Subject: Swing arm wall lamp for reading

We fit out bedrooms and libraries for private clients and small hotels. We need a swing arm wall lamp to go beside a bed or a reading chair. It is a premium product and we expect to sell about 4,000 a year. Clients will judge it by its finish: crisp, square-cornered and mirror bright, to sit beside chrome door furniture, with no screw heads on the face of the wall plate.

The light should reach at least 550 mm from the wall and fold back to within 150 mm of it. We want at least 150° of swing at the wall and at least 45° of tilt each way at the shade. One hand should set it, with 1 to 6 N at the shade when the arm is straight, and it must then stay put. The tip should sag no more than 10 mm at full reach. Someone whose eyes are level with the shade should not see the bulb.

It takes one E26 B11 candle bulb, 40 W at 120 V, 35 mm across and 96 mm long, changed without tools. Switching and dimming belong at the head, on one control.

Most lamps will plug into a NEMA 5-15 outlet, and the first 250 mm of cord below the lamp should be out of sight. Some will be wired to NEMA OS 1 outlet boxes, with 8-32 screws at 70 or 89 mm centres. The wall plate must cover a 102 mm box but be no more than 130 mm across. One fitter should be able to hang the lamp alone.

Many walls are plasterboard, so keep it under 2 kg. The mount must carry four times the lamp's weight. People will also lean on it: 30 N down on the tip at full reach must leave no lasting bend. Use is indoors and dry.

**Design reasoning**

**What the brief comes down to**

The head weighs about 0.6 kg and its centre is about 0.45 m from the wall pivot. That is 2.6 N m, and arm and elbow bring it to about 3 N m. A hand adds 30 N × 0.574 m = 17 N m, so the wall pivot is designed for 20 N m. This moment, the hidden wiring and the wish for no visible fixings decide most of the lamp.

**Reaching out and folding away**

1. *Two arms of 190 mm.* A single rigid arm would need over 500 mm to reach 550 mm. It could only sweep an arc, and would lie along half a metre of wall when parked. A gooseneck would have to hold 3 N m by friction along its length. Two arms on upright pivots carry the weight in bending, so gravity does not turn them on a plumb wall.
2. *Reach.* Backplate 16, standoff 17, two arms of 190, housing 70 and shade 124 add up to 607 mm.
3. *The outer arm runs 21 mm above the inner one.* With the inner arm 15° off the wall, the outer arm folds back parallel to the wall, 82 mm out. The shade's half width of 47.5 mm makes 130 mm.
4. *Steel tube, 12 × 1.5 mm.* At the hub's surface the moment is about 20 N m on a section modulus of 116 mm³: 171 MPa, against 355 for S355. Brass tube would be softened by brazing and is half as stiff. The 9 mm bore leaves the 4.6 mm wiring sleeve slack to twist.

**A wall pivot that holds 20 N m**

5. *Three knuckles on two posts, 37.8 mm apart.* On one post, the whole 20.8 N m at the backplate would bend its thread relief (8.6 mm outside, 7 mm bore, 35 mm³) at about 590 MPa. Two posts turn it into a push and a pull of 550 N, or 28 MPa on the same section. If play in the bearings lets the knuckles tip, each post takes 830 N and 5.6 N m, about 200 MPa, against about 230 for hot-rolled free-cutting steel. The nuts' preload comes on top and has to be worked out.
6. *Hollow pivots.* At each pivot, a nipple with a 6.2 mm bore runs in one knuckle and screws into its neighbour, so the leads pass through the joint. If the elbow's nipple alone took the 13 N m of hand and head at its relief (32 mm³), it would see about 405 MPa. Hence hardened and tempered 42CrMo4, which yields at about 900.

**Friction that stays set**

7. *Disc springs, not a screw tightened by feel.* Each nipple is tightened on a shoulder, which leaves two springs at 0.8 mm of their free 0.95 mm, about 550 N. Wear of 0.05 mm takes only a sixth of the 0.3 mm squeeze.
8. *The force at the shade.* Springs and thrust washer rub at radii of 5.1 and 5.8 mm. With a friction coefficient of 0.15, that is 0.9 N m per pivot. The elbow has one pivot and moves at about 2.8 N at the shade's middle; the wall has two and needs about 3.5 N. The elbow gives first, so the lamp folds when pushed home.
9. *Stops protect the leads, and the wall from the straight lamp.* A pin in the hub runs in arc slots and stops the swing 87° each side of square. The straight lamp's shade is then 9 mm off the wall; at 90° it would hit. The elbow stops 165° each side of straight.

**A shade that hides the bulb and lets it out**

10. *Folded brass tent, 51 mm high.* Its mouth is 24 mm below the bulb's axis and the glass reaches 17.5 mm, so the bulb is covered from the side.
11. *Sloping nose.* The bulb must come about 30 mm forward before it can drop. An upright nose would leave 9 mm. Sloping it out by 41 mm gives the room.
12. *Roll about the bulb's axis.* The shade's centre of mass lies about 2 mm from this axis, so a 30 N wave washer holds it. A set screw in a slot stops it at 60° each way. Socket and knob stay still.
13. *Dimmer socket on its own flange.* It is turned until its shaft points down, locked at the bench, and slid into the housing with its knob on.

**Hanging it with nothing on the face**

14. *Hook and clamp.* The backplate's top rim drops over two pins in a steel mounting plate. Two M4 screws, sunk in the bottom rim, clamp an aluminium bar under that plate. One fitter can hang the lamp first and tighten it afterwards.
15. *Steel behind thin brass.* A 2.5 mm backing plate spreads the posts' 550 N. The visible pan can then stay 1.2 mm thick.
16. *Plate 114 mm square, 16 mm deep.* It covers the 102 mm box. The 9 mm wire nuts lie in the 10.3 mm between mounting and backing plates.
17. *Both kinds of wiring.* A 290 mm tube below its collar hides the cord. For an outlet box, a knockout opens the mounting plate, and a spare cap kept in the bar closes the cord hole.

**Making 4,000 a year**

- Backplate and shade: C260 sheet, laser cut, folded, soldered at the corners and dressed. Press tools would cost more to set up and would round the corners. Inside bends are 1 mm.
- Mounting and backing plates: laser-cut steel, zinc plated. The backing plate is S235. The mounting plate is S355MC, which costs a little more and springs back further when folded; it is then drilled and tapped in a jig.
- Knuckles, hub, caps, knob, collars and housing parts: turned C360 brass, from bar or tube, with flat-bottomed seats for the arms.
- Posts: turned free-cutting steel. Nipples: turned alloy steel with a broached hexagon.
- Arms and cord cover: sawn tube, chamfered inside for the wires.
- Bar nut: sawn, drilled and counterbored aluminium.
- Visible parts are polished and chromed after brazing and soldering.
- Bought: dimmer socket, bulb, cord with fused plug, cord grip, wire nuts, screws, pins, circlip, washers and springs. The disc springs are ordered by size and force.

**Order of assembly**

1. Braze posts to knuckles, and arms to hub, elbows and housing, in jigs that keep the pivots parallel. Solder shade, backplate and cord cover. Polish and plate.
2. Press in the pins and earth stud. Grease and assemble the elbow, then the wall pivot.
3. Nut the posts through backplate and backing plate, with the bar laid in.
4. Lock the wired socket on its flange. Draw its leads back joint by joint through the open knuckles, screw the flange in, and close the caps.
5. Fit shade, wave washer, circlip and stop screw.
6. Fit cord and cover, join the wires, and test earth, insulation and dimming.
7. On site, screw the mounting plate to the wall, hook the lamp on with its bottom tilted 7° out, swing it home, tighten two screws and fit the bulb.

**Check against the brief**

| Target | Verdict |
|---|---|
| Reach 550 mm | Met: 607 mm to the shade's tip, 556 mm to the bulb's |
| Folds within 150 mm | Met: 130 mm, shade level |
| Swing 150°, tilt 45° each way | Met: 174° and 60° |
| 1 to 6 N, stays put | To be tested; 2.8 and 3.5 N calculated |
| Sag 10 mm | To be tested; the tubes bend about 2 mm, and 5 to 6 mm is estimated with joints and mount |
| Bulb hidden at eye level | Met with the shade level, by 6.5 mm; missed from the raised side beyond about 8° of tilt. A baffle has to be designed, or the buyer asked whether level is enough |
| B11 bulb fits and is changed without tools | Met: it needs 30 mm forward and has about 32 mm. The heat of its 40 W isn't shown; dimmer, leads and shade must be measured |
| Control at the head | Met: one knob |
| Cord hidden for 250 mm | Met: 301 mm with the collar |
| Plate covers 102 mm, at most 130 mm | Met: 114 mm |
| Box screws at 70 and 89 mm | Met for ears within 20° of level; missed for upright or diagonal ears, which need an adapter bar that is still to be designed |
| Hung by one fitter | To be tested |
| Under 2 kg | Met: about 1.7 kg |
| Four times its weight | To be tested; 162 MPa estimated in the mounting plate on a box, against 355 |
| 30 N on the tip | To be tested, on a 70 mm box too: there 265 MPa is estimated at one spot of the mounting plate. Its S355MC yields at 355; S235 would yield at 235 and stay bent. Each upper wall anchor is pulled by about 140 N, and one rated for that in plasterboard has yet to be chosen |
| Plugs into a NEMA 5-15 outlet | Met |
| No screw heads on the plate's face | Met: the screws are in the bottom rim |
| Crisp, mirror-bright finish | To be tested: the soldered seams are dressed by hand |
| Premium cost | Not costed |

Also open:

- The cord cover has no wall clip, so a sideways tug at its end, estimated at 35 N, bends the thread relief in its collar; the tube itself would take 80 N. A clip near the lower end must be added before release.
- Inner arm and shade are earthed through their metal joints, not by wires of their own, and a poor contact there could leave them live after a fault. The shade's wave washer is tinned, because a blackened one would conduct poorly. Before release the resistance from the plug's earth pin to each must be measured over the joints' whole travel, new and worn. If the inner arm is above the lamp safety standard's limit, it needs an earth lead through the empty upper wall pivot. The model doesn't have this lead, and how to fasten its end inside the hub has to be worked out. If the shade is above the limit, its joint needs a better contact, also to be worked out, as no lead can reach it.
- At many settings the head meets the wall before the elbow reaches its stop, and can mark it. The shade needs a soft buffer, which isn't in the model yet.

design.py (build123d, millimetres) builds the pieces and their assembly, and ends with product, the parts list, where each made piece names the folder of its shop programs. Its other words: bodies: what moves as one, the first standing still; joins: how the copies of a body hold; joints: a tree, each at 0 in the pose drawn; after: joints that move first; holds_by: the pair that keeps a setting, or hand, or load; stops: copies that meet at the end of a range; cables: drawn only; order: each copy with the way it comes from, and how far; show: about six seconds of the product at work; stands: false if it is held, hung or bolted down; mounted: what a wall, door or bench holds; yearly: how many are made in a year; spec: the ratings, loads, sizes and flows of such a product; turn: leaves its place by turning. Part 1 of 2:

FILE: design.py
"""Swing arm wall lamp in chrome-plated brass. The wall is the plane y = 0."""
from math import asin, atan2, cos, degrees, hypot, radians, sin, tan

from build123d import *


CENTRE_Z = 500  # backplate's middle above the floor
SWUNG = 10  # inner arm off the wall
FOLDED = 51  # angle between the arms

# Lamp threads and joints
PITCH = 1
LAMP_THREAD, LAMP_BORE = 10, 7  # M10x1 lamp nipple thread, for socket, nuts and cord grip
RELIEF_D, RELIEF_W = 8.6, 1.5  # behind a lamp thread
NIPPLE_HOLE = 10.4
LEAD_IN = 0.7  # chamfer at the start of a thread
EDGE = 0.3  # broken edges
EASE = 0.5  # chamfer on the mouths that the leads pass
BRAZE_PLAY = 0.1

# Backplate: its top rim hooks over two pins, and two screws clamp its bar nut under the mounting plate
PLATE, PLATE_DEPTH = 114, 16
PLATE_T, PLATE_R = 1.2, 1  # bend radius and corner reliefs
SEAM = 0.15  # the corners of backplate and shade are soldered and dressed before plating; the filler is left out
RIM_CLEAR, RIM_HOLES, RIM_HOLE_X = 0.3, 8.3, 40  # the first two from the wall
HOOK_D, HOOK_L, HOOK_OUT, HOOK_PRESS, HOOK_HOLE = 3, 6, 2.5, 0.03, 3.3
HOOK_GAP, HOOK_TILT = 1, 7  # the gap under the top rim takes up the bends' scatter and lets the lamp tilt onto the pins
PLATE_SCREW, PLATE_SCREW_L, PLATE_SCREW_HEAD, PLATE_SCREW_HOLE = 4, 10, 7, 4.8  # ISO 4762
COUNTERBORE_D, COUNTERBORE_DEPTH = 8, 3  # the heads end inside the bottom rim

# Mounting plate and backing plate
MOUNT_T, MOUNT_R, MOUNT_W, MOUNT_LIP = 2, 2, 110, 11.5
BOX_SCREWS, BOX_ANGLE = (69.85, 88.9), 20  # NEMA OS 1 outlet boxes: 8-32 screws at 2 3/4 and 3 1/2 inch
KNOCKOUT_D, KNOCKOUT_ANGLE = 20, 78  # broken out for an outlet box
WALL_SCREWS, SCREW_HOLE = (80, 66), 4.5
STEEL_T, STEEL_W, STEEL_CORNER, POST_HOLE = 2.5, 100, 1.5, 10.2
BACKING_H, BACKING_TOP, BACKING_NOTCH, BACKING_WINDOW, BACKING_WINDOW_X = 108, 30, 60, 18, 30
EARTH_STUD, EARTH_AT = 4, (-22, -20)

# Knuckles of the wall swivel and the elbow
KNUCKLE_D, KNUCKLE_H, HUB_H = 22, 20, 17
SWIVEL_GAP, ELBOW_GAP = 0.4, 1
STANDOFF = 17  # backplate's face to the swivel's axis
CAP_THREAD, WIDE_CAP_THREAD, END_DEPTH = LAMP_THREAD, 14, 3.6  # wiring holes; the wide one lets a nipple in
CAP_H, CAP_SLOT_W, CAP_SLOT_DEPTH = 3.5, 1.5, 1

# Three like pivots: a hollow nipple runs in the knuckle and is tightened on its shoulder, which sets two disc springs to 550 N
BEARING_D, BEARING_L, RUNNING = 10, 4.2, 0.05  # bore, and the play that comes off its journal
DISC_D, DISC_T, DISC_FREE, DISC_FITTED, RECESS_D = 14, 0.7, 0.95, 0.8, 15
WASHER_D, WASHER_BORE, WASHER_T = 12.8, 10.2, 0.5
PIVOT_THREAD, PIVOT_PITCH, PIVOT_RELIEF_D, PIVOT_RELIEF_W = 9, 0.75, 8, 1.1
HUB_IN, ELBOW_IN, TAPPED_PAST = 5.5, 7.5, 1.2
FLANGE_T, NIPPLE_BORE, NIPPLE_KEY, KEY_DEPTH = 1.5, 6.2, 6.1, 5  # for a 6 mm key
MOUTH_R, TIP_R = 1.5, 0.7  # a nipple's rounded ends stand over the cross holes' edges and keep the leads off them
PIN_D, PIN_RADIUS, HUB_PIN_L, ELBOW_PIN_L, ELBOW_PIN_OUT = 2.5, 8.6, 22, 12, 3.6  # stop pins, opposite the arm
STOP_SLOT_W, STOP_SLOT_DEPTH = 2.8, 3
SWING, ELBOW_SWING = 87, 165  # each way; the straight arms stop short of the wall, and the housing short of the swivel
ROLL, DIM = 60, 150  # each way

# Arms and posts: silver-brazed in flat-bottomed seats before plating; of steel, which brazing does not soften
ARM = 190  # pivot to pivot, and pivot to socket housing
TUBE_D = 12
TUBE_BORE = 9
SEAT, DEEP_SEAT = 7, 5.5  # a seat's floor from the knuckle's axis; the deep ones are in hub and upper elbow
POST_FOOT_D, POST_FOOT_L, POST_NIPPLE = 14, 3, 9

# Socket housing and shade collar
HEAD_D, HOUSING_L, HEAD_L, HEAD_SEAM, HEAD_EDGE = 43, 44, 70, 0.3, 0.6
BACK_D, BACK_T, BACK_SEAT = 40.5, 5, 4
HOUSING_BORE, HOUSING_BORE_END, STEP_BORE = 40, 41, 34
STEP_D, STEP_PLAY, LAND_D, SPIGOT_D, SOLDER_PLAY = 38, 0.12, 41, 40.5, 0.2
CLIP_T, CLIP_W, GROOVE_D, GROOVE_W, GROOVE_LAND = 1.75, 4.2, 36, 1.85, 2  # DIN 471 38 x 1.75
SHADE_SPRING_GAP, SPRING_PRESS = 1.5, 0.1  # 30 N; the wave washer stands a little into each face that it presses
STOP_SCREW, STOP_SCREW_L, STOP_AT, ROLL_SLOT_Z, ROLL_SLOT_W = 3, 4, 53, 51, 5  # it meets the slot's ends only
SOCKET_FLANGE_D, SOCKET_FLANGE_T, SOCKET_NIPPLE = 30, 3, 11
BACK_SCREW, BACK_SCREW_L, BACK_SCREW_HEAD, BACK_SCREW_HOLE, BACK_SCREWS = 3, 8, 6.72, 3.4, 23  # ISO 10642
KNOB_D, KNOB_AT, KNOB_OUT, KNOB_EDGE = 8, 38.5, 17, 0.5
KNOB_L, KNOB_BORE, KNOB_BORE_DEPTH = 21.5, 3.9, 9
KNOB_SLOT = 10  # open to the mouth, so that the socket slides in and out with its knob on

# Shade
SHADE_H, TOP_L, TOP_W, MOUTH_L, MOUTH_W = 51, 83, 32, 124, 95
SHADE_AXIS = 27  # bulb's axis below the top
SHADE_T, SHADE_R = 1.2, 1  # bend radius and corner reliefs

# Cord cover: soldered in its collar, whose nipple clamps the rim to the bar nut
OUTLET_D, OUTLET_L, COVER_D, COVER_SHOWN = 12.5, 11.5, 10, 290
COVER_IN, OUTLET_NIPPLE = 9, 7
BAR_L, BAR_W, BAR_H = 100, 14, 10
SPARE_X = 20  # a spare cap waits in the bar nut, to close the outlet of a hard-wired lamp

# Bought parts
SOCKET_D, SOCKET_END, TERMINAL_AT = 32, 72, 30
SHAFT_ROOT, SHAFT_OUT = 6, 10
SHAFT_D = 4  # half way up a straight knurl whose crests are 4.2 across
E26_D, E26_PITCH, E26_DEPTH, E26_CAP = 26, 3.629, 25, 23  # ANSI C81.61 medium screw; the holder shrouds the whole cap
BULB_D, BULB_L = 35, 96  # B11 candle
NUT_AF, NUT_H, LOCK_T, EARTH_LOCK_T, LUG_T = 14, 3.5, 0.9, 0.5, 0.8
GRIP_D, GRIP_L, GRIP_IN, GRIP_NOTCH = 12, 14, 3.5, 14
CORD_D, LEAD_D, SLEEVE_D, LEAD_BEND, LEAD_DIP, WIRE_NUT_L, PLUG_L = 6.4, 1.7, 4.6, 5, 0.5, 17, 32

# Sizes that follow
JOURNAL_D = BEARING_D - RUNNING
DISC_PAIR = 2 * DISC_FITTED
KNUCKLE_Z = HUB_H / 2 + SWIVEL_GAP
POST_Z = KNUCKLE_Z + KNUCKLE_H / 2
RISE = KNUCKLE_H + ELBOW_GAP
NIPPLE_NECK = FLANGE_T + WASHER_T + BEARING_L + DISC_PAIR
PIN_PLAY = degrees((STOP_SLOT_W - PIN_D) / 2 / PIN_RADIUS)
POST_L, INNER_ARM_L, OUTER_ARM_L = STANDOFF - SEAT, ARM - DEEP_SEAT - SEAT, ARM - DEEP_SEAT + BACK_SEAT
BAR_TOP = PLATE_T + BAR_H
BAR_OFFSET = PLATE_DEPTH - PLATE_T - BAR_W / 2 - RIM_HOLES  # it lies against the backplate's face
MOUNT_TOP, MOUNT_BOTTOM = PLATE / 2 - PLATE_T - HOOK_GAP, PLATE / 2 - BAR_TOP
MOUNT_FOOT = PLATE_DEPTH - PLATE_T - STEEL_T  # the backing plate stands on the lower flange
COVER_L = COVER_SHOWN + COVER_IN
NIPPLE_END = BACK_T + SOCKET_FLANGE_T + SOCKET_NIPPLE
SOCKET_BASE = BACK_T + SOCKET_FLANGE_T + RELIEF_W + NUT_H
KNOB_SLOT_END = KNOB_AT - PITCH / 2  # room for half a turn of the socket on its nipple
COLLAR_START, COLLAR_END = HOUSING_L + HEAD_SEAM, HEAD_L + SHADE_T
GROOVE_END = COLLAR_END + SHADE_SPRING_GAP + CLIP_T
STEP_END = GROOVE_END + GROOVE_LAND
ROLL_SLOT_ANGLE = ROLL + degrees(asin(STOP_SCREW / 2 / (HEAD_D / 2 - STOP_SCREW_L)))
UP = (Align.CENTER, Align.CENTER, Align.MIN)


def rod(d, start, end, mode=Mode.ADD):
    """A cylinder along z in the part that is being built."""
    with Locations((0, 0, start)):
        Cylinder(d / 2, end - start, align=UP, mode=mode)


def bore(d, start, end):
    rod(d, start, end, Mode.SUBTRACT)


def cross_hole(d, z, start, end, turn=0):
    """A radial hole toward +x, or turned from there about z."""
    with Locations(Rot(0, 0, turn) * Pos(start, 0, z) * Rot(0, 90, 0)):
        Cylinder(d / 2, end - start, align=UP, mode=Mode.SUBTRACT)


def rims(part, d, *heights):
    """The round edges of that diameter at those heights."""
    return [e for e in part.edges().filter_by(GeomType.CIRCLE)
            if abs(e.radius - d / 2) < 1e-4 and any(abs(e.arc_center.Z - z) < 1e-4 for z in heights)]


def arc_slot(radius, width, angle):
    """A slot round the origin, whose centre line runs so many degrees each way from +x."""
    with BuildSketch() as slot:
        with BuildLine(mode=Mode.PRIVATE):
            arc = CenterArc((0, 0), radius, -angle, 2 * angle)
        SlotArc(arc, width)
    return slot.sketch


# Folded sheet. The outside lies on z = 0 and flaps fold up. A flap is (place of its root, width there,
# angle, outline beyond the bend from right to left). The bend widens to the outline, which mitres the corners.

def folded(base, flaps, t, r):
    def bent(angle):
        return Pos(0, 0, t + r) * Rot(angle, 0, 0) * Pos(0, 0, -t - r)

    with BuildPart() as sheet:
        extrude(base, t)
        for place, width, angle, outline in flaps:
            for share in (0, 0.25, 0.5, 0.75, 1):
                right, left = [x + share * (corner[0] - x) for x, corner in ((width / 2, outline[0]), (-width / 2, outline[-1]))]
                with BuildSketch(Plane(place * bent(share * angle) * Rot(90, 0, 0))):
                    Polygon((left, 0), (right, 0), (right, t), (left, t), align=None)
            loft()
            with BuildSketch(Plane(place * bent(angle))):
                Polygon(*outline, align=None)
            extrude(amount=t)
    return sheet.part


def mirrored(*half):
    """An outline from its right half."""
    return [*half, *[(-x, y) for x, y in reversed(half)]]


def backplate_sheet():
    corner = PLATE_T + PLATE_R
    face, rim = PLATE - 2 * corner, PLATE_DEPTH - RIM_CLEAR - corner
    with BuildSketch() as base:
        Rectangle(face, face)
    between = PLATE / 2 - PLATE_T - SEAM
    side = mirrored((PLATE / 2, 0), (PLATE / 2, rim))  # the side rims cover the ends of the other two
    end = mirrored((face / 2, 0), (between, PLATE_T), (between, rim))
    flaps = [(Rot(0, 0, turn) * Pos(0, face / 2), face, 90, outline) for turn, outline in ((90, side), (-90, side), (0, end), (180, end))]
    return base.sketch, flaps, PLATE_T, PLATE_R


def make_backplate():
    with BuildPart() as part:
        add(folded(*backplate_sheet()))
        with GridLocations(0, 2 * POST_Z, 1, 2):
            Hole(NIPPLE_HOLE / 2)
        for side, d in ((1, COUNTERBORE_D), (-1, HOOK_HOLE)):
            with Locations(*[Pos(x, side * PLATE / 2, PLATE_DEPTH - RIM_HOLES) * Rot(-90 * side, 0, 0) for x in (-RIM_HOLE_X, RIM_HOLE_X)]):
                Hole(d / 2, 2 * PLATE_T)
        with Locations(Pos(0, PLATE / 2, PLATE_DEPTH - RIM_HOLES) * Rot(-90, 0, 0)):
            Hole(NIPPLE_HOLE / 2, 2 * PLATE_T)
    return part.part


def mounting_plate_sheet():
    corner = MOUNT_T + MOUNT_R
    top, bottom, face = MOUNT_TOP - corner, MOUNT_BOTTOM - corner, MOUNT_W - 2 * corner
    middle, foot = Pos(0, (top - bottom) / 2), (face - GRIP_NOTCH) / 2
    with BuildSketch() as base:
        with Locations(middle):
            Rectangle(face, top + bottom)
        with GridLocations(*WALL_SCREWS, 2, 2):
            Circle(SCREW_HOLE / 2, mode=Mode.SUBTRACT)
        slots = [arc_slot(d / 2, SCREW_HOLE, BOX_ANGLE) for d in BOX_SCREWS] + [arc_slot(KNOCKOUT_D / 2, MOUNT_T, KNOCKOUT_ANGLE)]
        with PolarLocations(0, 2):
            add(slots, mode=Mode.SUBTRACT)
    flanges = [(Pos(0, top), face, MOUNT_LIP),
               *[(Rot(0, 0, 180) * Pos(side * (face - foot) / 2, bottom), foot, MOUNT_FOOT) for side in (-1, 1)],
               *[(middle * Rot(0, 0, turn) * Pos(0, face / 2), top + bottom, MOUNT_LIP) for turn in (-90, 90)]]  # bridge an outlet box
    flaps = [(place, width, 90, mirrored((width / 2, 0), (width / 2, height - corner))) for place, width, height in flanges]
    return base.sketch, flaps, MOUNT_T, MOUNT_R


def make_mounting_plate():  # closes the back of the wiring compartment
    with BuildPart() as part:
        add(folded(*mounting_plate_sheet()))
        with Locations(*[Pos(x, MOUNT_TOP, RIM_HOLES) * Rot(-90, 0, 0) for x in (-RIM_HOLE_X, RIM_HOLE_X)]):
            Hole((HOOK_D - HOOK_PRESS) / 2, MOUNT_T)
        with Locations(*[Pos(x, -MOUNT_BOTTOM, RIM_HOLES) * Rot(90, 0, 0) for x in (-RIM_HOLE_X, RIM_HOLE_X)]):
            Hole(PLATE_SCREW / 2, MOUNT_T)
    return part.part


def backing_plate_blank():
    """With y down, as on the backplate. Its lower edge stands on the bar nut."""
    with BuildSketch() as blank:
        Rectangle(STEEL_W, BACKING_H)
        with Locations((0, -BACKING_TOP)):
            Rectangle(BACKING_NOTCH, BACKING_H, align=(Align.CENTER, Align.MAX), mode=Mode.SUBTRACT)
        with Locations((0, PLATE / 2 - BAR_TOP)):
            Rectangle(STEEL_W, BACKING_H, align=(Align.CENTER, Align.MIN), mode=Mode.SUBTRACT)
            Rectangle(GRIP_NOTCH, 2 * (GRIP_L + 1), mode=Mode.SUBTRACT)
        fillet(blank.vertices(), STEEL_CORNER)
        with GridLocations(2 * BACKING_WINDOW_X, 0, 2, 1):
            Circle(BACKING_WINDOW / 2, mode=Mode.SUBTRACT)
    return blank.sketch


def make_backing_plate():  # takes the posts' load past the thin brass to the top rim and the mounting plate
    with BuildPart() as part:
        extrude(backing_plate_blank(), STEEL_T)
        with GridLocations(0, 2 * POST_Z, 1, 2):
            Hole(POST_HOLE / 2)
        with Locations(EARTH_AT):
            Hole(EARTH_STUD / 2)
    return part.part


def shade_sheet():
    """The top, with x from the back toward the nose. The sides close on the edges of back and nose, and are soldered to them."""
    flare, beak = (MOUTH_W - TOP_W) / 2, MOUTH_L - TOP_L
    side_angle, nose_angle = degrees(atan2(SHADE_H, flare)), degrees(atan2(SHADE_H, beak))
    side_slope, nose_slope = hypot(SHADE_H, flare), hypot(SHADE_H, beak)
    back, side, nose = [(SHADE_T + SHADE_R) * tan(radians(a / 2)) for a in (90, side_angle, nose_angle)]
    length, width = TOP_L - back - nose, TOP_W - 2 * side
    middle, ear = back + length / 2, 2 * SHADE_T
    inside = MOUTH_W / 2 - SHADE_T / sin(radians(side_angle))
    with BuildSketch() as base:
        with Locations((middle, 0)):
            Rectangle(length, width)

    def end(slope, setback, mouth):
        return mirrored((width / 2, 0), (mouth - flare * (1 - (setback + ear) / slope), ear), (mouth, slope - setback))

    left = [(TOP_L - middle, 0), (TOP_L + beak * (side + ear) / side_slope - middle, ear),
            (MOUTH_L - middle, side_slope - side), (-middle, side_slope - side), (-middle, 0)]
    right = [(-x, y) for x, y in reversed(left)]
    flaps = [(Pos(back, 0) * Rot(0, 0, 90), width, 90, end(SHADE_H, back, inside)),
             (Pos(TOP_L - nose, 0) * Rot(0, 0, -90), width, nose_angle, end(nose_slope, nose, inside - SEAM)),
             (Pos(middle, width / 2), length, side_angle, left),
             (Pos(middle, -width / 2) * Rot(0, 0, 180), length, side_angle, right)]
    return base.sketch, flaps, SHADE_T, SHADE_R


def make_shade():
    with BuildPart() as part:
        add(folded(*shade_sheet()))
        cross_hole(SPIGOT_D + SOLDER_PLAY, SHADE_AXIS, 0, SHADE_T)
    return part.part


# Knuckles stand on their joint face, and their tube leaves toward +x.

def tube_seat(z, floor):
    """The seat of an arm or post; the tube's bore runs on from its floor to the axis."""
    cross_hole(TUBE_D + BRAZE_PLAY, z, floor, KNUCKLE_D)
    cross_hole(TUBE_BORE, z, 0, floor)


def floor_depth(gap):
    return DISC_PAIR - gap + BEARING_L


def knuckle(gap, swing):
    """Runs on a nipple. The leads turn in the chamber behind its floor."""
    with BuildPart() as part:
        rod(KNUCKLE_D, 0, KNUCKLE_H)
        chamfer(rims(part, KNUCKLE_D, 0, KNUCKLE_H), EDGE)
        bore(RECESS_D, 0, DISC_PAIR - gap)
        bore(BEARING_D, 0, KNUCKLE_H)
        bore(WIDE_CAP_THREAD - PITCH, floor_depth(gap), KNUCKLE_H)
        bore(WIDE_CAP_THREAD, KNUCKLE_H - END_DEPTH, KNUCKLE_H)
        tube_seat(KNUCKLE_H / 2, SEAT)
        extrude(arc_slot(PIN_RADIUS, STOP_SLOT_W, swing - PIN_PLAY), STOP_SLOT_DEPTH, dir=(0, 0, 1), mode=Mode.SUBTRACT)
    return part.part


def make_wall_knuckle():
    return knuckle(SWIVEL_GAP, SWING)


def make_lower_elbow():
    return knuckle(ELBOW_GAP, ELBOW_SWING)


def make_upper_elbow():
    with BuildPart() as part:
        rod(KNUCKLE_D, 0, KNUCKLE_H)
        chamfer(rims(part, KNUCKLE_D, 0, KNUCKLE_H), EDGE)
        bore(PIVOT_THREAD - PIVOT_PITCH, 0, KNUCKLE_H)
        bore(PIVOT_THREAD, 0, ELBOW_IN + TAPPED_PAST)
        bore(CAP_THREAD - PITCH, KNUCKLE_H / 2, KNUCKLE_H)
        bore(CAP_THREAD, KNUCKLE_H - END_DEPTH, KNUCKLE_H)
        tube_seat(KNUCKLE_H / 2, DEEP_SEAT)
        with Locations((-PIN_RADIUS, 0, 0)):
            Cylinder(PIN_D / 2, ELBOW_PIN_L - ELBOW_PIN_OUT, align=UP, mode=Mode.SUBTRACT)
    return part.part


def make_hub():
    end, tapped = HUB_H / 2, HUB_IN + TAPPED_PAST
    with BuildPart() as part:
        rod(KNUCKLE_D, -end, end)
        chamfer(rims(part, KNUCKLE_D, -end, end), EDGE)
        bore(PIVOT_THREAD - PIVOT_PITCH, -end, end)
        bore(PIVOT_THREAD, -end, tapped - end)
        bore(PIVOT_THREAD, end - tapped, end)
        tube_seat(0, DEEP_SEAT)
        with Locations((-PIN_RADIUS, 0, 0)):
            Hole(PIN_D / 2)
    return part.part


def pivot(thread_l):
    length = NIPPLE_NECK + thread_l
    with BuildPart() as part:
        rod(WASHER_D, 0, FLANGE_T)
        rod(JOURNAL_D, FLANGE_T, NIPPLE_NECK)
        rod(PIVOT_RELIEF_D, NIPPLE_NECK, length)
        rod(PIVOT_THREAD, NIPPLE_NECK + PIVOT_RELIEF_W, length)
        bore(NIPPLE_BORE, 0, length)
        chamfer(rims(part, PIVOT_THREAD, length), EASE)
        fillet(rims(part, NIPPLE_BORE, length), TIP_R)
        fillet(rims(part, NIPPLE_BORE, 0), MOUTH_R)
        with BuildSketch():
            RegularPolygon(NIPPLE_KEY / 2, 6, major_radius=False)
        extrude(amount=KEY_DEPTH, mode=Mode.SUBTRACT)
    return part.part


def make_pivot_nipple():
    return pivot(ELBOW_IN)


def make_hub_nipple():
    return pivot(HUB_IN)


def make_cap(d):
    with BuildPart() as part:
        rod(d, -CAP_H, 0)
        chamfer(rims(part, d, -CAP_H), LEAD_IN)
        chamfer(rims(part, d, 0), EDGE)
        Box(d + 1, CAP_SLOT_W, 2 * CAP_SLOT_DEPTH, mode=Mode.SUBTRACT)
    return part.part


def tube(d, inside, length):
    with BuildPart() as part:
        rod(d, 0, length)
        bore(inside, 0, length)
        chamfer(rims(part, d, 0, length), EDGE)
        chamfer(rims(part, inside, 0, length), EASE)
    return part.part


def lamp_nipple(part, shoulder, length):
    """Stands on a shoulder of the part that is being built, whose whole length it bores."""
    end = shoulder + length
    rod(RELIEF_D, shoulder, end)
    rod(LAMP_THREAD, shoulder + RELIEF_W, end)
    bore(LAMP_BORE, 0, end)
    chamfer(rims(part, LAMP_THREAD, end), LEAD_IN)
    chamfer(rims(part, LAMP_BORE, 0, end), EASE)


def make_post():
    with BuildPart() as part:
        rod(TUBE_D, 0, POST_L)
        rod(POST_FOOT_D, POST_L - POST_FOOT_L, POST_L)
        chamfer(rims(part, TUBE_D, 0), EDGE)
        lamp_nipple(part, POST_L, POST_NIPPLE)
    return part.part


def make_inner_arm():
    return tube(TUBE_D, TUBE_BORE, INNER_ARM_L)


def make_outer_arm():
    return tube(TUBE_D, TUBE_BORE, OUTER_ARM_L)

# The head's pieces share one frame: z along the bulb from the housing's back, +x down, +y the far side.

def make_socket_housing():
    with BuildPart() as part:
        rod(HEAD_D, 0, HOUSING_L)
        rod(LAND_D, HOUSING_L, COLLAR_START)  # the collar runs on this, clear of the plated rim
        rod(STEP_D - STEP_PLAY, COLLAR_START, GROOVE_END - GROOVE_W)
        rod(GROOVE_D, COLLAR_START, GROOVE_END)
        rod(STEP_D - STEP_PLAY, GROOVE_END, STEP_END)
        chamfer(rims(part, HEAD_D, 0), HEAD_EDGE)
        chamfer(rims(part, HEAD_D, HOUSING_L) + rims(part, STEP_D - STEP_PLAY, STEP_END), EDGE)
        bore(BACK_D + BRAZE_PLAY, 0, BACK_T)
        bore(HOUSING_BORE, 0, HOUSING_BORE_END)
        bore(STEP_BORE, 0, STEP_END)
        with BuildSketch(Plane.YZ):
            SlotCenterPoint((0, STEP_END), (0, KNOB_SLOT_END), KNOB_SLOT)
        extrude(amount=HEAD_D, mode=Mode.SUBTRACT)
        with BuildSketch(Plane.XZ.rotated((0, 0, -ROLL_SLOT_ANGLE))):
            with Locations((0, ROLL_SLOT_Z)):
                Rectangle(HEAD_D, ROLL_SLOT_W, align=Align.MIN)
        revolve(axis=Axis.Z, revolution_arc=2 * ROLL_SLOT_ANGLE, mode=Mode.SUBTRACT)
    return part.part


def make_housing_back():
    with BuildPart() as part:
        rod(BACK_D, 0, BACK_T)
        bore(TUBE_D + BRAZE_PLAY, 0, BACK_SEAT)
        bore(TUBE_BORE, 0, BACK_T)
        with Locations(Rot(180, 0, 0)), GridLocations(0, BACK_SCREWS, 1, 2):
            CounterSinkHole(BACK_SCREW_HOLE / 2, BACK_SCREW_HEAD / 2, counter_sink_angle=90)
    return part.part


def make_socket_flange():  # the socket is set and locked on it at the bench
    with BuildPart() as part:
        rod(SOCKET_FLANGE_D, 0, SOCKET_FLANGE_T)
        lamp_nipple(part, SOCKET_FLANGE_T, SOCKET_NIPPLE)
        with GridLocations(0, BACK_SCREWS, 1, 2):
            Hole(BACK_SCREW / 2)
    return part.part


def make_shade_collar():
    with BuildPart() as part:
        rod(HEAD_D, COLLAR_START, HEAD_L)
        rod(SPIGOT_D, HEAD_L, COLLAR_END)
        chamfer(rims(part, HEAD_D, COLLAR_START), EDGE)
        bore(STEP_D, COLLAR_START, COLLAR_END)
        cross_hole(STOP_SCREW, STOP_AT, 0, HEAD_D)
    return part.part


def make_knob():
    with BuildPart() as part:
        rod(KNOB_D, 0, KNOB_L)
        bore(KNOB_BORE, 0, KNOB_BORE_DEPTH)
        chamfer(rims(part, KNOB_D, 0, KNOB_L) + rims(part, KNOB_BORE, 0), KNOB_EDGE)
    return part.part


def make_cord_collar():
    with BuildPart() as part:
        rod(OUTLET_D, 0, OUTLET_L)
        chamfer(rims(part, OUTLET_D, 0), EDGE)
        lamp_nipple(part, OUTLET_L, OUTLET_NIPPLE)
        bore(COVER_D + BRAZE_PLAY, 0, COVER_IN)
    return part.part


def make_cord_cover():
    return tube(COVER_D, LAMP_BORE, COVER_L)


def make_bar_nut():  # takes cord collar, cord grip and backplate screws
    with BuildPart() as part:
        with BuildSketch(Plane.YZ):
            with Locations((-BAR_OFFSET, BAR_H / 2)):
                RectangleRounded(BAR_W, BAR_H, PLATE_R)
        extrude(amount=BAR_L / 2, both=True)
        with Locations((0, 0), (SPARE_X, 0)):
            Hole(LAMP_THREAD / 2)
        with Locations(Rot(180, 0, 0)), GridLocations(2 * RIM_HOLE_X, 0, 2, 1):
            CounterBoreHole(PLATE_SCREW_HOLE / 2, COUNTERBORE_D / 2, COUNTERBORE_DEPTH)
    return part.part


# Bought parts

def make_washer(d, hole, t):
    with BuildPart() as part:
        rod(d, 0, t)
        bore(hole, 0, t)
    return part.part


def make_wave_washer(d, hole, t, gap):
    """Three waves, whose crests press on both sides of the gap."""
    lift = (gap - t) / 2
    waves = [Edge.make_spline([(r * cos(a), r * sin(a), lift + (lift + SPRING_PRESS) * cos(3 * a))
                               for a in map(radians, range(0, 360, 15))], periodic=True) for r in (hole / 2, d / 2)]
    with BuildPart() as part:
        add(Solid.extrude(Face.make_surface_from_curves(*waves), (0, 0, t)))
    return part.part


def make_disc_spring():
    """At its free height, which is more than its room. Each pair turns rim outward, steel on steel at the bore."""
    inner, outer, cone = WASHER_BORE / 2, DISC_D / 2, DISC_FREE - DISC_T
    with BuildPart() as part:
        with BuildSketch(Plane.XZ):
            Polygon((inner, 0), (outer, cone), (outer, DISC_FREE), (inner, DISC_T), align=None)
        revolve(axis=Axis.Z)
    return part.part


def make_circlip():
    with BuildPart() as part:
        with BuildSketch():
            Circle(GROOVE_D / 2 + CLIP_W)
            with Locations((0, GROOVE_D / 2 + 2.5)):
                RectangleRounded(16, 6, 2)  # lugs
                Rectangle(4, 10, mode=Mode.SUBTRACT)
                with GridLocations(9, 0, 2, 1):
                    Circle(1.25, mode=Mode.SUBTRACT)
            Circle(GROOVE_D / 2, mode=Mode.SUBTRACT)
        extrude(amount=CLIP_T)
    return part.part


def make_nut(d, flats, h):
    with BuildPart() as part:
        with BuildSketch():
            RegularPolygon(flats / 2, 6, major_radius=False)
            Circle(d / 2, mode=Mode.SUBTRACT)
        extrude(amount=h)
    return part.part


def make_pin(d, length):
    with BuildPart() as part:
        rod(d, 0, length)
        chamfer(rims(part, d, 0, length), d / 10)
    return part.part


def cross_recess(head_d, top):
    with Locations((0, 0, top)), PolarLocations(0, 2, angular_range=180):
        Box(0.55 * head_d, 0.12 * head_d, 0.4 * head_d, mode=Mode.SUBTRACT)


def make_screw(d, length, head_d, head_h):
    with BuildPart() as part:
        rod(head_d, 0, head_h)
        fillet(rims(part, head_d, head_h), head_h / 2)
        rod(d, -length, 0)
        cross_recess(head_d, head_h)
    return part.part


def key_socket(flats, depth, top=0):
    with BuildSketch(Plane.XY.offset(top), mode=Mode.PRIVATE) as hexagon:
        RegularPolygon(flats / 2, 6, major_radius=False)
    extrude(hexagon.sketch, -depth, mode=Mode.SUBTRACT)


def make_set_screw(d, length, tip):
    with BuildPart() as part:
        rod(d, -length, 0)
        chamfer(rims(part, d, -length), (d - tip) / 2)
        key_socket(d / 2, 0.6 * d)
    return part.part


def make_backplate_screw():
    with BuildPart() as part:
        rod(PLATE_SCREW_HEAD, 0, PLATE_SCREW)
        rod(PLATE_SCREW, -PLATE_SCREW_L, 0)
        key_socket(3, 2, top=PLATE_SCREW)
    return part.part


def make_back_screw():
    cone = (BACK_SCREW_HEAD - BACK_SCREW) / 2
    with BuildPart() as part:
        Cone(BACK_SCREW / 2, BACK_SCREW_HEAD / 2, cone, align=(Align.CENTER, Align.CENTER, Align.MAX))
        rod(BACK_SCREW, -BACK_SCREW_L, 0)
        key_socket(2, 1.1)
    return part.part


def make_socket():
    with BuildPart() as part:
        rod(15, SOCKET_BASE, NIPPLE_END + 1)  # metal base
        rod(SOCKET_D, NIPPLE_END + 1, SOCKET_END)  # body in its insulating sleeve
        chamfer(rims(part, SOCKET_D, NIPPLE_END + 1), 3)
        bore(LAMP_THREAD, SOCKET_BASE, TERMINAL_AT)
        bore(SOCKET_D - 8, NIPPLE_END + 3, TERMINAL_AT)  # room for the three terminals
        bore(E26_D, SOCKET_END - E26_DEPTH, SOCKET_END)
        bore(E26_D + 3, SOCKET_END - E26_DEPTH + E26_CAP, SOCKET_END)  # the sleeve's mouth
        cross_hole(SHAFT_D + 0.1, KNOB_AT, SHAFT_ROOT, SOCKET_D)
    return part.part


def make_dimmer_shaft():
    with BuildPart() as part:
        rod(SHAFT_D, SHAFT_ROOT, SOCKET_D / 2 + SHAFT_OUT)
    return part.part


def make_bulb():
    with BuildPart() as part:
        with BuildSketch(Plane.XZ):
            with BuildLine():
                Polyline((0, BULB_L), (0, 0), (5, 0), (E26_D / 2, 5), (E26_D / 2, E26_CAP))
                Spline((E26_D / 2, E26_CAP), (BULB_D / 2, 46), (11, 76), (2.5, BULB_L - 1.5))
                RadiusArc((2.5, BULB_L - 1.5), (0, BULB_L), -3)
            make_face()
        revolve(axis=Axis.Z)
    return part.part


def make_cord_grip():  # its cap closes a collet on the cord's jacket; both are drawn as one
    with BuildPart() as part:
        rod(LAMP_THREAD, -GRIP_IN, 0)
        rod(GRIP_D, 0, GRIP_L)
        bore(CORD_D, -GRIP_IN, GRIP_L)
    return part.part


def make_wire_nut():
    with BuildPart() as part:
        Cone(4.5, 3, WIRE_NUT_L, align=UP)
        bore(6, 0, WIRE_NUT_L / 2)
    return part.part


def make_ring_terminal():
    with BuildPart() as part:
        with BuildSketch():
            Circle(4)
            Rectangle(4, 12, align=(Align.CENTER, Align.MAX))
            Circle(EARTH_STUD / 2 + 0.15, mode=Mode.SUBTRACT)
        extrude(amount=LUG_T)
        with Locations((0, -9.5, 2)):
            Box(4, 5, 4)  # crimp barrel
    return part.part


def make_plug():
    with BuildPart() as part:  # NEMA 5-15P: blades 6.35 x 1.5 at 12.7, earth pin 4.75
        with BuildSketch():
            RectangleRounded(26, 24, 6)
        extrude(amount=-PLUG_L, taper=8)
        with Locations((-6.35, 5, 0), (6.35, 5, 0)):
            Box(1.5, 6.35, 16, align=UP)
        with Locations((0, 5 - 11.9, 0)):
            Cylinder(4.75 / 2, 20, align=UP)
    return part.part


# Frames
ALONG_X, FLIP = Rot(0, 90, 0), Rot(180, 0, 0)
MOUNT = Pos(0, 0, CENTRE_Z) * Rot(90, 0, 0)  # z out of the wall
BACKPLATE = Pos(0, -PLATE_DEPTH, CENTRE_Z) * Rot(-90, 0, 0)  # z into the wall
SWIVEL = Pos(0, -PLATE_DEPTH - STANDOFF, CENTRE_Z)
KNUCKLES = [SWIVEL * Rot(0, 0, 90) * side * Pos(0, 0, KNUCKLE_Z) for side in (FLIP, Pos())]
INNER = SWIVEL * Rot(0, 0, 180 + SWUNG)  # x along the inner arm
LOWER_ELBOW = INNER * Pos(ARM, 0, KNUCKLE_H / 2) * Rot(0, 180, 0)
OUTER = INNER * Pos(ARM, 0, RISE) * Rot(0, 0, 180 - FOLDED)  # x along the outer arm
UPPER_ELBOW = OUTER * Pos(0, 0, -KNUCKLE_H / 2)
HEAD = OUTER * Pos(ARM, 0, 0) * ALONG_X
SHAFT = HEAD * Pos(0, 0, KNOB_AT) * ALONG_X
OUTLET = Pos(0, -RIM_HOLES, CENTRE_Z - PLATE / 2)
EARTH = BACKPLATE * Pos(*EARTH_AT, PLATE_T + STEEL_T)
WIRE_NUTS = [MOUNT * Pos(x, y, 7.2) * Rot(0, turn, 0) for x, y, turn in ((20, -23, 90), (20, -12, 90), (-20, -23, -90))]
PLUG = Pos(0, -70, 12) * Rot(90, 0, 0)

if __name__ == "__main__":
    nut_seats = [BACKPLATE * Pos(0, y, PLATE_T + STEEL_T) for y in (POST_Z, -POST_Z)]
    pivots = [*[place * Pos(0, 0, -SWIVEL_GAP) for place in KNUCKLES], LOWER_ELBOW * Pos(0, 0, -ELBOW_GAP)]  # z from the nipple's shoulder
    discs = [place * Pos(0, 0, DISC_FITTED) * side for place in pivots for side in (Pos(), FLIP)]
    wall_knuckle, post, hub_nipple = make_wall_knuckle(), make_post(), make_hub_nipple()
    cap, wide_cap, disc, nut = make_cap(CAP_THREAD), make_cap(WIDE_CAP_THREAD), make_disc_spring(), make_nut(LAMP_THREAD, NUT_AF, NUT_H)
    thrust_washer, lock_washer = make_washer(WASHER_D, WASHER_BORE, WASHER_T), make_washer(18, 10.5, LOCK_T)
    hook_pin, backplate_screw, back_screw = make_pin(HOOK_D, HOOK_L), make_backplate_screw(), make_back_screw()
    wall_screw, wire_nut = make_screw(4.2, 32, 8, 3.5), make_wire_nut()
    assembly = Compound(children=[
        MOUNT * make_mounting_plate(),  # Mounting plate-1
        *[MOUNT * place * Pos(0, 0, MOUNT_T) * wall_screw for place in GridLocations(*WALL_SCREWS, 2, 2)],  # Wall screw
        *[Pos(x, -RIM_HOLES, CENTRE_Z + MOUNT_TOP + HOOK_OUT - HOOK_L) * hook_pin for x in (-RIM_HOLE_X, RIM_HOLE_X)],  # Hook pin
        BACKPLATE * make_backplate(),  # Backplate-1
        *[OUTLET * Pos(x, 0, PLATE_T + COUNTERBORE_DEPTH) * FLIP * backplate_screw for x in (-RIM_HOLE_X, RIM_HOLE_X)],  # Backplate screw
        BACKPLATE * Pos(0, 0, PLATE_T) * make_backing_plate(),  # Backing plate-1
        EARTH * Pos(0, 0, -STEEL_T) * make_pin(EARTH_STUD, 8),  # Earth stud-1
        EARTH * make_washer(8, 4.3, EARTH_LOCK_T),  # Earth washer-1
        EARTH * Pos(0, 0, EARTH_LOCK_T) * Rot(0, 0, 180) * make_ring_terminal(),  # Earth terminal-1
        EARTH * Pos(0, 0, EARTH_LOCK_T + LUG_T) * make_nut(EARTH_STUD, 7, 3.2),  # Earth nut-1
        *[place * wall_knuckle for place in KNUCKLES],  # Wall knuckle
        *[place * Pos(SEAT, 0, KNUCKLE_H / 2) * ALONG_X * post for place in KNUCKLES],  # Post
        *[place * lock_washer for place in nut_seats],  # Lock washer
        *[place * nut for place in (*[seat * Pos(0, 0, LOCK_T) for seat in nut_seats], HEAD * Pos(0, 0, SOCKET_BASE - NUT_H))],  # Lamp nut
        *[place * Pos(0, 0, KNUCKLE_H) * wide_cap for place in (*KNUCKLES, LOWER_ELBOW)],  # Wide cap
        *[place * cap for place in (UPPER_ELBOW * Pos(0, 0, KNUCKLE_H), OUTLET * Pos(SPARE_X, 0, PLATE_T) * FLIP)],  # Cap
        INNER * make_hub(),  # Hub-1
        *[place * disc for place in discs[:4]],  # Swivel spring
        *[place * disc for place in discs[4:]],  # Elbow spring
        *[place * Pos(0, 0, DISC_PAIR + BEARING_L) * thrust_washer for place in pivots],  # Thrust washer
        *[place * Pos(0, 0, NIPPLE_NECK) * FLIP * hub_nipple for place in pivots[:2]],  # Hub nipple
        pivots[2] * Pos(0, 0, NIPPLE_NECK) * FLIP * make_pivot_nipple(),  # Pivot nipple-1
        INNER * Pos(-PIN_RADIUS, 0, -HUB_PIN_L / 2) * make_pin(PIN_D, HUB_PIN_L),  # Stop pin-1
        UPPER_ELBOW * Pos(-PIN_RADIUS, 0, -ELBOW_PIN_OUT) * make_pin(PIN_D, ELBOW_PIN_L),  # Elbow pin-1
        INNER * Pos(DEEP_SEAT, 0, 0) * ALONG_X * make_inner_arm(),  # Inner arm-1
        LOWER_ELBOW * make_lower_elbow(),  # Lower elbow-1
        UPPER_ELBOW * make_upper_elbow(),  # Upper elbow-1
        OUTER * Pos(DEEP_SEAT, 0, 0) * ALONG_X * make_outer_arm(),  # Outer arm-1
        HEAD * make_housing_back(),  # Housing back-1
        HEAD * make_socket_housing(),  # Socket housing-1
        HEAD * Pos(0, 0, BACK_T) * make_socket_flange(),  # Socket flange-1
        *[HEAD * place * FLIP * back_screw for place in GridLocations(0, BACK_SCREWS, 1, 2)],  # Back screw
        HEAD * make_socket(),  # Dimmer socket-1
        SHAFT * make_dimmer_shaft(),  # Dimmer shaft-1
        SHAFT * Pos(0, 0, HEAD_D / 2 + KNOB_OUT - KNOB_L) * make_knob(),  # Knob-1
        HEAD * Pos(0, 0, SOCKET_END - E26_DEPTH) * make_bulb(),  # Bulb-1
        HEAD * Pos(0, 0, COLLAR_END) * make_wave_washer(45, 38.5, 0.4, SHADE_SPRING_GAP),  # Shade spring-1
        HEAD * Pos(0, 0, GROOVE_END - CLIP_T) * make_circlip(),  # Circlip-1
        HEAD * make_shade_collar(),  # Shade collar-1
        HEAD * Pos(HEAD_D / 2, 0, STOP_AT) * ALONG_X * make_set_screw(STOP_SCREW, STOP_SCREW_L, 2),  # Stop screw-1
        OUTER * Pos(ARM + HEAD_L, 0, SHADE_AXIS) * FLIP * make_shade(),  # Shade-1
        OUTLET * Pos(0, 0, -OUTLET_L) * make_cord_collar(),  # Cord collar-1
        OUTLET * Pos(0, 0, PLATE_T) * make_bar_nut(),  # Bar nut-1
        OUTLET * Pos(0, 0, BAR_TOP) * make_cord_grip(),  # Cord grip-1
        OUTLET * Pos(0, 0, -OUTLET_L - COVER_SHOWN) * make_cord_cover(),  # Cord cover-1
        *[place * wire_nut for place in WIRE_NUTS],  # Wire nut
        PLUG * make_plug(),  # Plug-1
    ])


def at(frame, x=0, y=0, z=0):
    return list((frame * Pos(x, y, z)).position)


def way(frame, x=0, y=0, z=0):
    return list((frame * Pos(x, y, z)).position - frame.position)


def via(body, frame, point, direction):
    return [body, at(frame, *point), way(frame, *direction)]


def thread(male, d, start, end, pitch=PITCH):
    """Start and end are points, or heights on the z axis."""
    start, end = [list(p) if isinstance(p, tuple) else [0, 0, p] for p in (start, end)]
    return {"male": male, "d": d, "pitch": pitch, "from": start, "to": end}


def made(folder, *threads, material="brass C360", finish="chrome"):
    return {"folder": folder, "material": material, "finish": finish, "threads": list(threads)}


def bought(name, material, finish, *threads, **more):
    return {"bought": name, "material": material, "finish": finish, "threads": list(threads), **more}


def put(copies, direction, travel):
    return {"put": copies.split(", "), "from": direction, "travel": travel}


def cable(finish, *through, d=LEAD_D):
    return {"d": d, "finish": finish, "through": list(through)}


def up_the_cover(x):
    return [via("wall", PLUG, (x, 0, -PLUG_L), (0, 0, -1)),
            via("wall", OUTLET, (x, 0, -OUTLET_L - COVER_SHOWN), (0, 0, 1)),
            via("wall", OUTLET, (x, 0, BAR_TOP + GRIP_L), (0, 0, 1))]


def along_the_arms(y=0, z=0):
    """So far off the bundle's middle. The bundle lies slack in the arms, which share its twist."""
    low = z - POST_Z - LEAD_DIP
    return [via("wall", SWIVEL, (-y, STANDOFF + POST_NIPPLE, low), (0, -1, 0)),
            via("wall", SWIVEL, (-y, LEAD_BEND, low), (0, -1, 0)),
            via("wall", SWIVEL, (-y, z, LEAD_BEND - POST_Z - LEAD_DIP), (0, 0, 1)),
            via("inner arm", INNER, (-z, y, -LEAD_BEND), (0, 0, 1)),
            via("inner arm", INNER, (LEAD_BEND, y, z), (1, 0, 0)),
            via("inner arm", INNER, (ARM - LEAD_BEND, y, z - LEAD_DIP), (1, 0, 0)),
            via("inner arm", INNER, (ARM - z, y, LEAD_BEND - LEAD_DIP), (0, 0, 1)),
            via("outer arm", OUTER, (-z, y, LEAD_DIP - LEAD_BEND), (0, 0, 1)),
            via("outer arm", OUTER, (LEAD_BEND, y, z + LEAD_DIP), (1, 0, 0)),
            via("outer arm", HEAD, (-z, y, NIPPLE_END + 3), (0, 0, 1))]


def pole(colour, side, wire_nut):
    """The cord's core from plug to wire nut, and the 150 C lead from there to its terminal in the socket."""
    out, strand = way(wire_nut, z=1)[0], radians(120 * side)
    core = cable(f"{colour} PVC", *up_the_cover(side * LEAD_D),
                 via("wall", OUTLET, (10 * out, 0, BAR_TOP + GRIP_L + 4), (out, 0, 0)),
                 via("wall", wire_nut, (0, 0, WIRE_NUT_L / 2), (0, 0, 1)))
    lead = cable(f"{colour} FEP", via("wall", wire_nut, (0, 0, WIRE_NUT_L / 2), (0, 0, -1)),
                 via("wall", MOUNT, (5 * out, -POST_Z, MOUNT_T + 2), (-out, 0, 0)), *along_the_arms(-sin(strand), cos(strand)),
                 via("outer arm", HEAD, (0, -8 * side, TERMINAL_AT), (0, 0, 1)))
    return core, lead


def nipple_thread(shoulder, length):
    return thread(True, LAMP_THREAD, shoulder + RELIEF_W, shoulder + length)


def pivot_piece(folder, thread_l):
    male = thread(True, PIVOT_THREAD, NIPPLE_NECK + PIVOT_RELIEF_W, NIPPLE_NECK + thread_l, PIVOT_PITCH)
    return made(folder, male, material="alloy steel 42CrMo4", finish="zinc steel")

def pivot_seat(face, depth):
    return thread(False, PIVOT_THREAD, face, face + depth, PIVOT_PITCH)


def cap_seat(d):
    return thread(False, d, KNUCKLE_H, KNUCKLE_H - END_DEPTH)


DISC = bought(f"disc spring {DISC_D} x {WASHER_BORE} x {DISC_T}, free height {DISC_FREE}, 550 N at {DISC_FITTED}",
              "spring steel", "blackened steel", flexible=True)
DIMMER = "E26 lamp holder with rotary switch and dimmer 120 V 150 W, M10x1 base with earth terminal, insulating sleeve, knurled shaft"
ABOVE, BELOW, FRONT, BEHIND = [0, 0, 1], [0, 0, -1], [0, -1, 0], [0, 1, 0]
STRAIGHT = FOLDED - 180  # the elbow's setting with the arms in line
SQUARE = 90 - SWUNG  # the swivel's setting with the inner arm square to the wall

product = {
    "name": "Swing arm wall lamp",
    "yearly": 4000,
    "pieces": {
        "Mounting plate": made("mounting_plate", material="structural steel S355MC", finish="zinc steel"),
        "Backing plate": made("backing_plate", material="mild steel S235", finish="zinc steel"),
        "Backplate": made("backplate", material="brass C260"),
        "Shade": made("shade", material="brass C260"),
        "Post": made("post", nipple_thread(POST_L, POST_NIPPLE), material="free-cutting steel 11SMnPb30"),
        "Wall knuckle": made("wall_knuckle", cap_seat(WIDE_CAP_THREAD)),
        "Hub": made("hub", *[pivot_seat(-side * HUB_H / 2, side * (HUB_IN + TAPPED_PAST)) for side in (-1, 1)]),
        "Hub nipple": pivot_piece("hub_nipple", HUB_IN),
        "Inner arm": made("inner_arm", material="structural steel S355"),
        "Lower elbow": made("lower_elbow", cap_seat(WIDE_CAP_THREAD)),
        "Upper elbow": made("upper_elbow", cap_seat(CAP_THREAD), pivot_seat(0, ELBOW_IN + TAPPED_PAST)),
        "Pivot nipple": pivot_piece("pivot_nipple", ELBOW_IN),
        "Cap": made("cap", thread(True, CAP_THREAD, -CAP_H, 0)),
        "Wide cap": made("wide_cap", thread(True, WIDE_CAP_THREAD, -CAP_H, 0)),
        "Outer arm": made("outer_arm", material="structural steel S355"),
        "Housing back": made("housing_back"),
        "Socket housing": made("socket_housing"),
        "Socket flange": made("socket_flange", nipple_thread(SOCKET_FLANGE_T, SOCKET_NIPPLE), finish="brass"),
        "Shade collar": made("shade_collar"),
        "Knob": made("knob"),
        "Cord collar": made("cord_collar", nipple_thread(OUTLET_L, OUTLET_NIPPLE)),
        "Cord cover": made("cord_cover"),
        "Bar nut": made("bar_nut", *[thread(False, LAMP_THREAD, (x, 0, 0), (x, 0, BAR_H)) for x in (0, SPARE_X)],
                        material="aluminium 6061-T6", finish="aluminium"),
        "Wall screw": {"bought": "TAPPING 4.2x32"},  # into wall anchors, which are left out with the wall
        "Hook pin": {"bought": "ISO2338 3x6"},
        "Earth stud": {"bought": "STUD M4x8"},
        "Earth nut": {"bought": "ISO4032 M4"},
        "Stop screw": {"bought": "ISO4026 M3x4", "finish": "stainless steel"},
        "Back screw": {"bought": "ISO10642 M3x8", "finish": "chrome"},
        "Backplate screw": {"bought": "ISO4762 M4x10", "finish": "zinc steel"},
        "Lamp nut": bought("lamp nut M10x1, 14 across flats x 3.5", "steel", "zinc steel", thread(False, LAMP_THREAD, 0, NUT_H)),
        "Stop pin": bought("spring pin ISO 8752 2.5 x 22", "spring steel", "blackened steel"),
        "Elbow pin": bought("spring pin ISO 8752 2.5 x 12", "spring steel", "blackened steel"),
        "Circlip": bought("circlip DIN 471 38 x 1.75", "spring steel", "zinc steel", flexible=True),
        "Lock washer": bought("toothed lock washer DIN 6797 10.5", "spring steel", "zinc steel"),
        "Earth washer": bought("toothed lock washer DIN 6797 4.3", "spring steel", "zinc steel"),
        "Thrust washer": bought("thrust washer 12.8 x 10.2 x 0.5", "phosphor bronze", "bronze"),
        "Swivel spring": DISC,
        "Elbow spring": DISC,
        "Shade spring": bought("wave washer 45 x 38.5 x 0.4, free height 3", "spring steel", "tin", flexible=True),
        "Dimmer socket": bought(DIMMER, "bakelite", "black plastic", thread(False, LAMP_THREAD, SOCKET_BASE, NIPPLE_END + 3),
                                thread(False, E26_D, SOCKET_END - E26_DEPTH, SOCKET_END - E26_DEPTH + E26_CAP, E26_PITCH), grams=60),
        "Dimmer shaft": bought(DIMMER, "PA6-GF30", "black plastic"),
        "Bulb": bought("bulb B11 E26 120 V 40 W", "glass", "frosted glass", thread(True, E26_D, 5, E26_CAP, E26_PITCH), grams=25),
        "Cord grip": bought("collet cord grip strain relief M10x1 for 6.4 mm cord", "PA6", "black plastic", thread(True, LAMP_THREAD, 0, -GRIP_IN)),
        "Wire nut": bought("wire nut, twist-on terminal connector for 18 AWG, 300 V", "PP", "orange plastic"),
        "Earth terminal": bought("ring terminal M4 for the earth wire", "copper", "tin"),
        "Plug": bought("mains plug NEMA 5-15P 125 V with 3 A fuse, moulded on SVT 3 x 18 AWG cord", "PVC", "light grey plastic", grams=30),
    },
    "bodies": {
        "wall": ["Mounting plate-1"],
        "inner arm": ["Hub-1", "Stop pin-1", "Hub nipple-1", "Hub nipple-2", "Swivel spring-2", "Swivel spring-4", "Inner arm-1",
                      "Lower elbow-1", "Wide cap-3", "Elbow spring-1", "Thrust washer-3"],
        "outer arm": ["Upper elbow-1", "Elbow pin-1", "Pivot nipple-1", "Elbow spring-2", "Cap-1", "Outer arm-1", "Housing back-1",
                      "Socket housing-1", "Socket flange-1", "Back screw-1", "Back screw-2", "Lamp nut-3", "Dimmer socket-1", "Bulb-1",
                      "Shade spring-1", "Circlip-1"],
        "shade": ["Shade collar-1", "Shade-1", "Stop screw-1"],
        "knob": ["Dimmer shaft-1", "Knob-1"],
    },
    "joins": [
        ["Shade collar-1", "Shade-1", "solder"],  # tin-silver solder, which leaves the sheet half hard
        ["Cord cover-1", "Cord collar-1", "solder"],  # likewise
        *[[male, female, "solder"] for male, female in (  # silver brazed by torch, in jigs that keep the pivots parallel
            ("Post-1", "Wall knuckle-1"), ("Post-2", "Wall knuckle-2"), ("Inner arm-1", "Hub-1"), ("Inner arm-1", "Lower elbow-1"),
            ("Outer arm-1", "Upper elbow-1"), ("Outer arm-1", "Housing back-1"), ("Housing back-1", "Socket housing-1"))],
        ["Earth stud-1", "Backing plate-1", "press"],  # self-clinching
        ["Hook pin-1", "Mounting plate-1", "press"],
        ["Hook pin-2", "Mounting plate-1", "press"],
        ["Stop pin-1", "Hub-1", "press"],
        ["Elbow pin-1", "Upper elbow-1", "press"],
        ["Knob-1", "Dimmer shaft-1", "press"],
        ["Circlip-1", "Socket housing-1", "snap"],
        *[[male, female, "glue"] for male, female in (  # screwed, with removable thread locker
            ("Hub nipple-1", "Hub-1"), ("Hub nipple-2", "Hub-1"), ("Pivot nipple-1", "Upper elbow-1"), ("Stop screw-1", "Shade collar-1"),
            ("Wide cap-1", "Wall knuckle-1"), ("Wide cap-2", "Wall knuckle-2"), ("Wide cap-3", "Lower elbow-1"), ("Cap-1", "Upper elbow-1"))],
    ],
    "joints": [
        {"name": "swing", "type": "hinge", "on": "wall", "moves": "inner arm", "at": at(SWIVEL), "axis": ABOVE,
         "range": [SQUARE - SWING, SQUARE + SWING], "after": {"elbow": STRAIGHT}, "holds_by": ["Swivel spring-1", "Swivel spring-2"]},
        {"name": "elbow", "type": "hinge", "on": "inner arm", "moves": "outer arm", "at": at(UPPER_ELBOW), "axis": ABOVE,
         "range": [STRAIGHT - ELBOW_SWING, STRAIGHT + ELBOW_SWING], "holds_by": ["Elbow spring-1", "Elbow spring-2"]},
        {"name": "roll", "type": "hinge", "on": "outer arm", "moves": "shade", "at": at(HEAD, z=STOP_AT), "axis": way(HEAD, z=1),
         "range": [-ROLL, ROLL], "holds_by": ["Shade spring-1", "Shade collar-1"]},
        {"name": "dim", "type": "hinge", "on": "outer arm", "moves": "knob", "at": at(SHAFT, z=SHAFT_ROOT), "axis": ABOVE,
         "range": [0, 2 * DIM], "holds_by": ["Dimmer socket-1", "Dimmer shaft-1"]},
    ],
    "stops": [
        *[{"joint": "swing", "at": SQUARE + a, "between": ["Stop pin-1", "Wall knuckle-1"]} for a in (-SWING, SWING)],
        # Each end is reached with the inner arm swung to that side; elsewhere the wall stops the head sooner
        *[{"joint": "elbow", "at": STRAIGHT + a, "between": ["Elbow pin-1", "Lower elbow-1"]} for a in (-ELBOW_SWING, ELBOW_SWING)],
        *[{"joint": "roll", "at": a, "between": ["Stop screw-1", "Socket housing-1"]} for a in (-ROLL, ROLL)],
    ],
    "cables": [
        cable("light grey PVC", *up_the_cover(0), d=CORD_D),  # the cord's jacket; cord and plug below the cover
        cable("white glass-fibre sleeving", *along_the_arms(), d=SLEEVE_D),  # a sleeve over the three leads, not a conductor
        *pole("black", 1, WIRE_NUTS[0]),  # live
        *pole("white", 0, WIRE_NUTS[1]),  # neutral
        *pole("green", -1, WIRE_NUTS[2]),  # earth
        cable("green PVC", via("wall", WIRE_NUTS[2], (0, 0, WIRE_NUT_L / 2), (0, 0, -1)),
              via("wall", MOUNT, (-16, -8, 8), (0, 1, 0)), via("wall", EARTH, (0, 12, 2.5), (0, -1, 0))),
    ],
    "order": [
        {"group": "shade", "steps": [{"put": ["Shade-1"]}, put("Shade collar-1", way(HEAD, z=-1), 10)]},
        {"group": "knuckle 1", "steps": [{"put": ["Wall knuckle-1"]}, put("Post-1", BEHIND, 10)]},
        {"group": "knuckle 2", "steps": [{"put": ["Wall knuckle-2"]}, put("Post-2", BEHIND, 10)]},
        {"group": "outer", "steps": [
            {"put": ["Housing back-1"]},
            put("Socket housing-1", way(HEAD, z=1), 10),
            put("Outer arm-1", way(HEAD, z=-1), 10),
            put("Upper elbow-1", way(HEAD, z=-1), 10),
            put("Elbow pin-1", BELOW, 15)]},
        {"group": "socket", "steps": [
            {"put": ["Socket flange-1"]},
            put("Lamp nut-3", way(HEAD, z=1), 15),
            put("Dimmer socket-1, Dimmer shaft-1", way(HEAD, z=1), 15),  # turned until the shaft points down, and jammed by the nut
            put("Knob-1", BELOW, 15)]},
        {"group": "backing", "steps": [{"put": ["Backing plate-1"]}, put("Earth stud-1", FRONT, 15)]},
        {"group": "cover", "steps": [{"put": ["Cord cover-1"]}, put("Cord collar-1", ABOVE, 15)]},
        {"group": "bar", "steps": [{"put": ["Bar nut-1"]}, put("Cord grip-1", ABOVE, 10), put("Cap-2", BELOW, 10)]},
        {"group": "mount", "steps": [{"put": ["Mounting plate-1"]}, put("Hook pin-1, Hook pin-2", ABOVE, 10)]},  # gauged from the lower flange
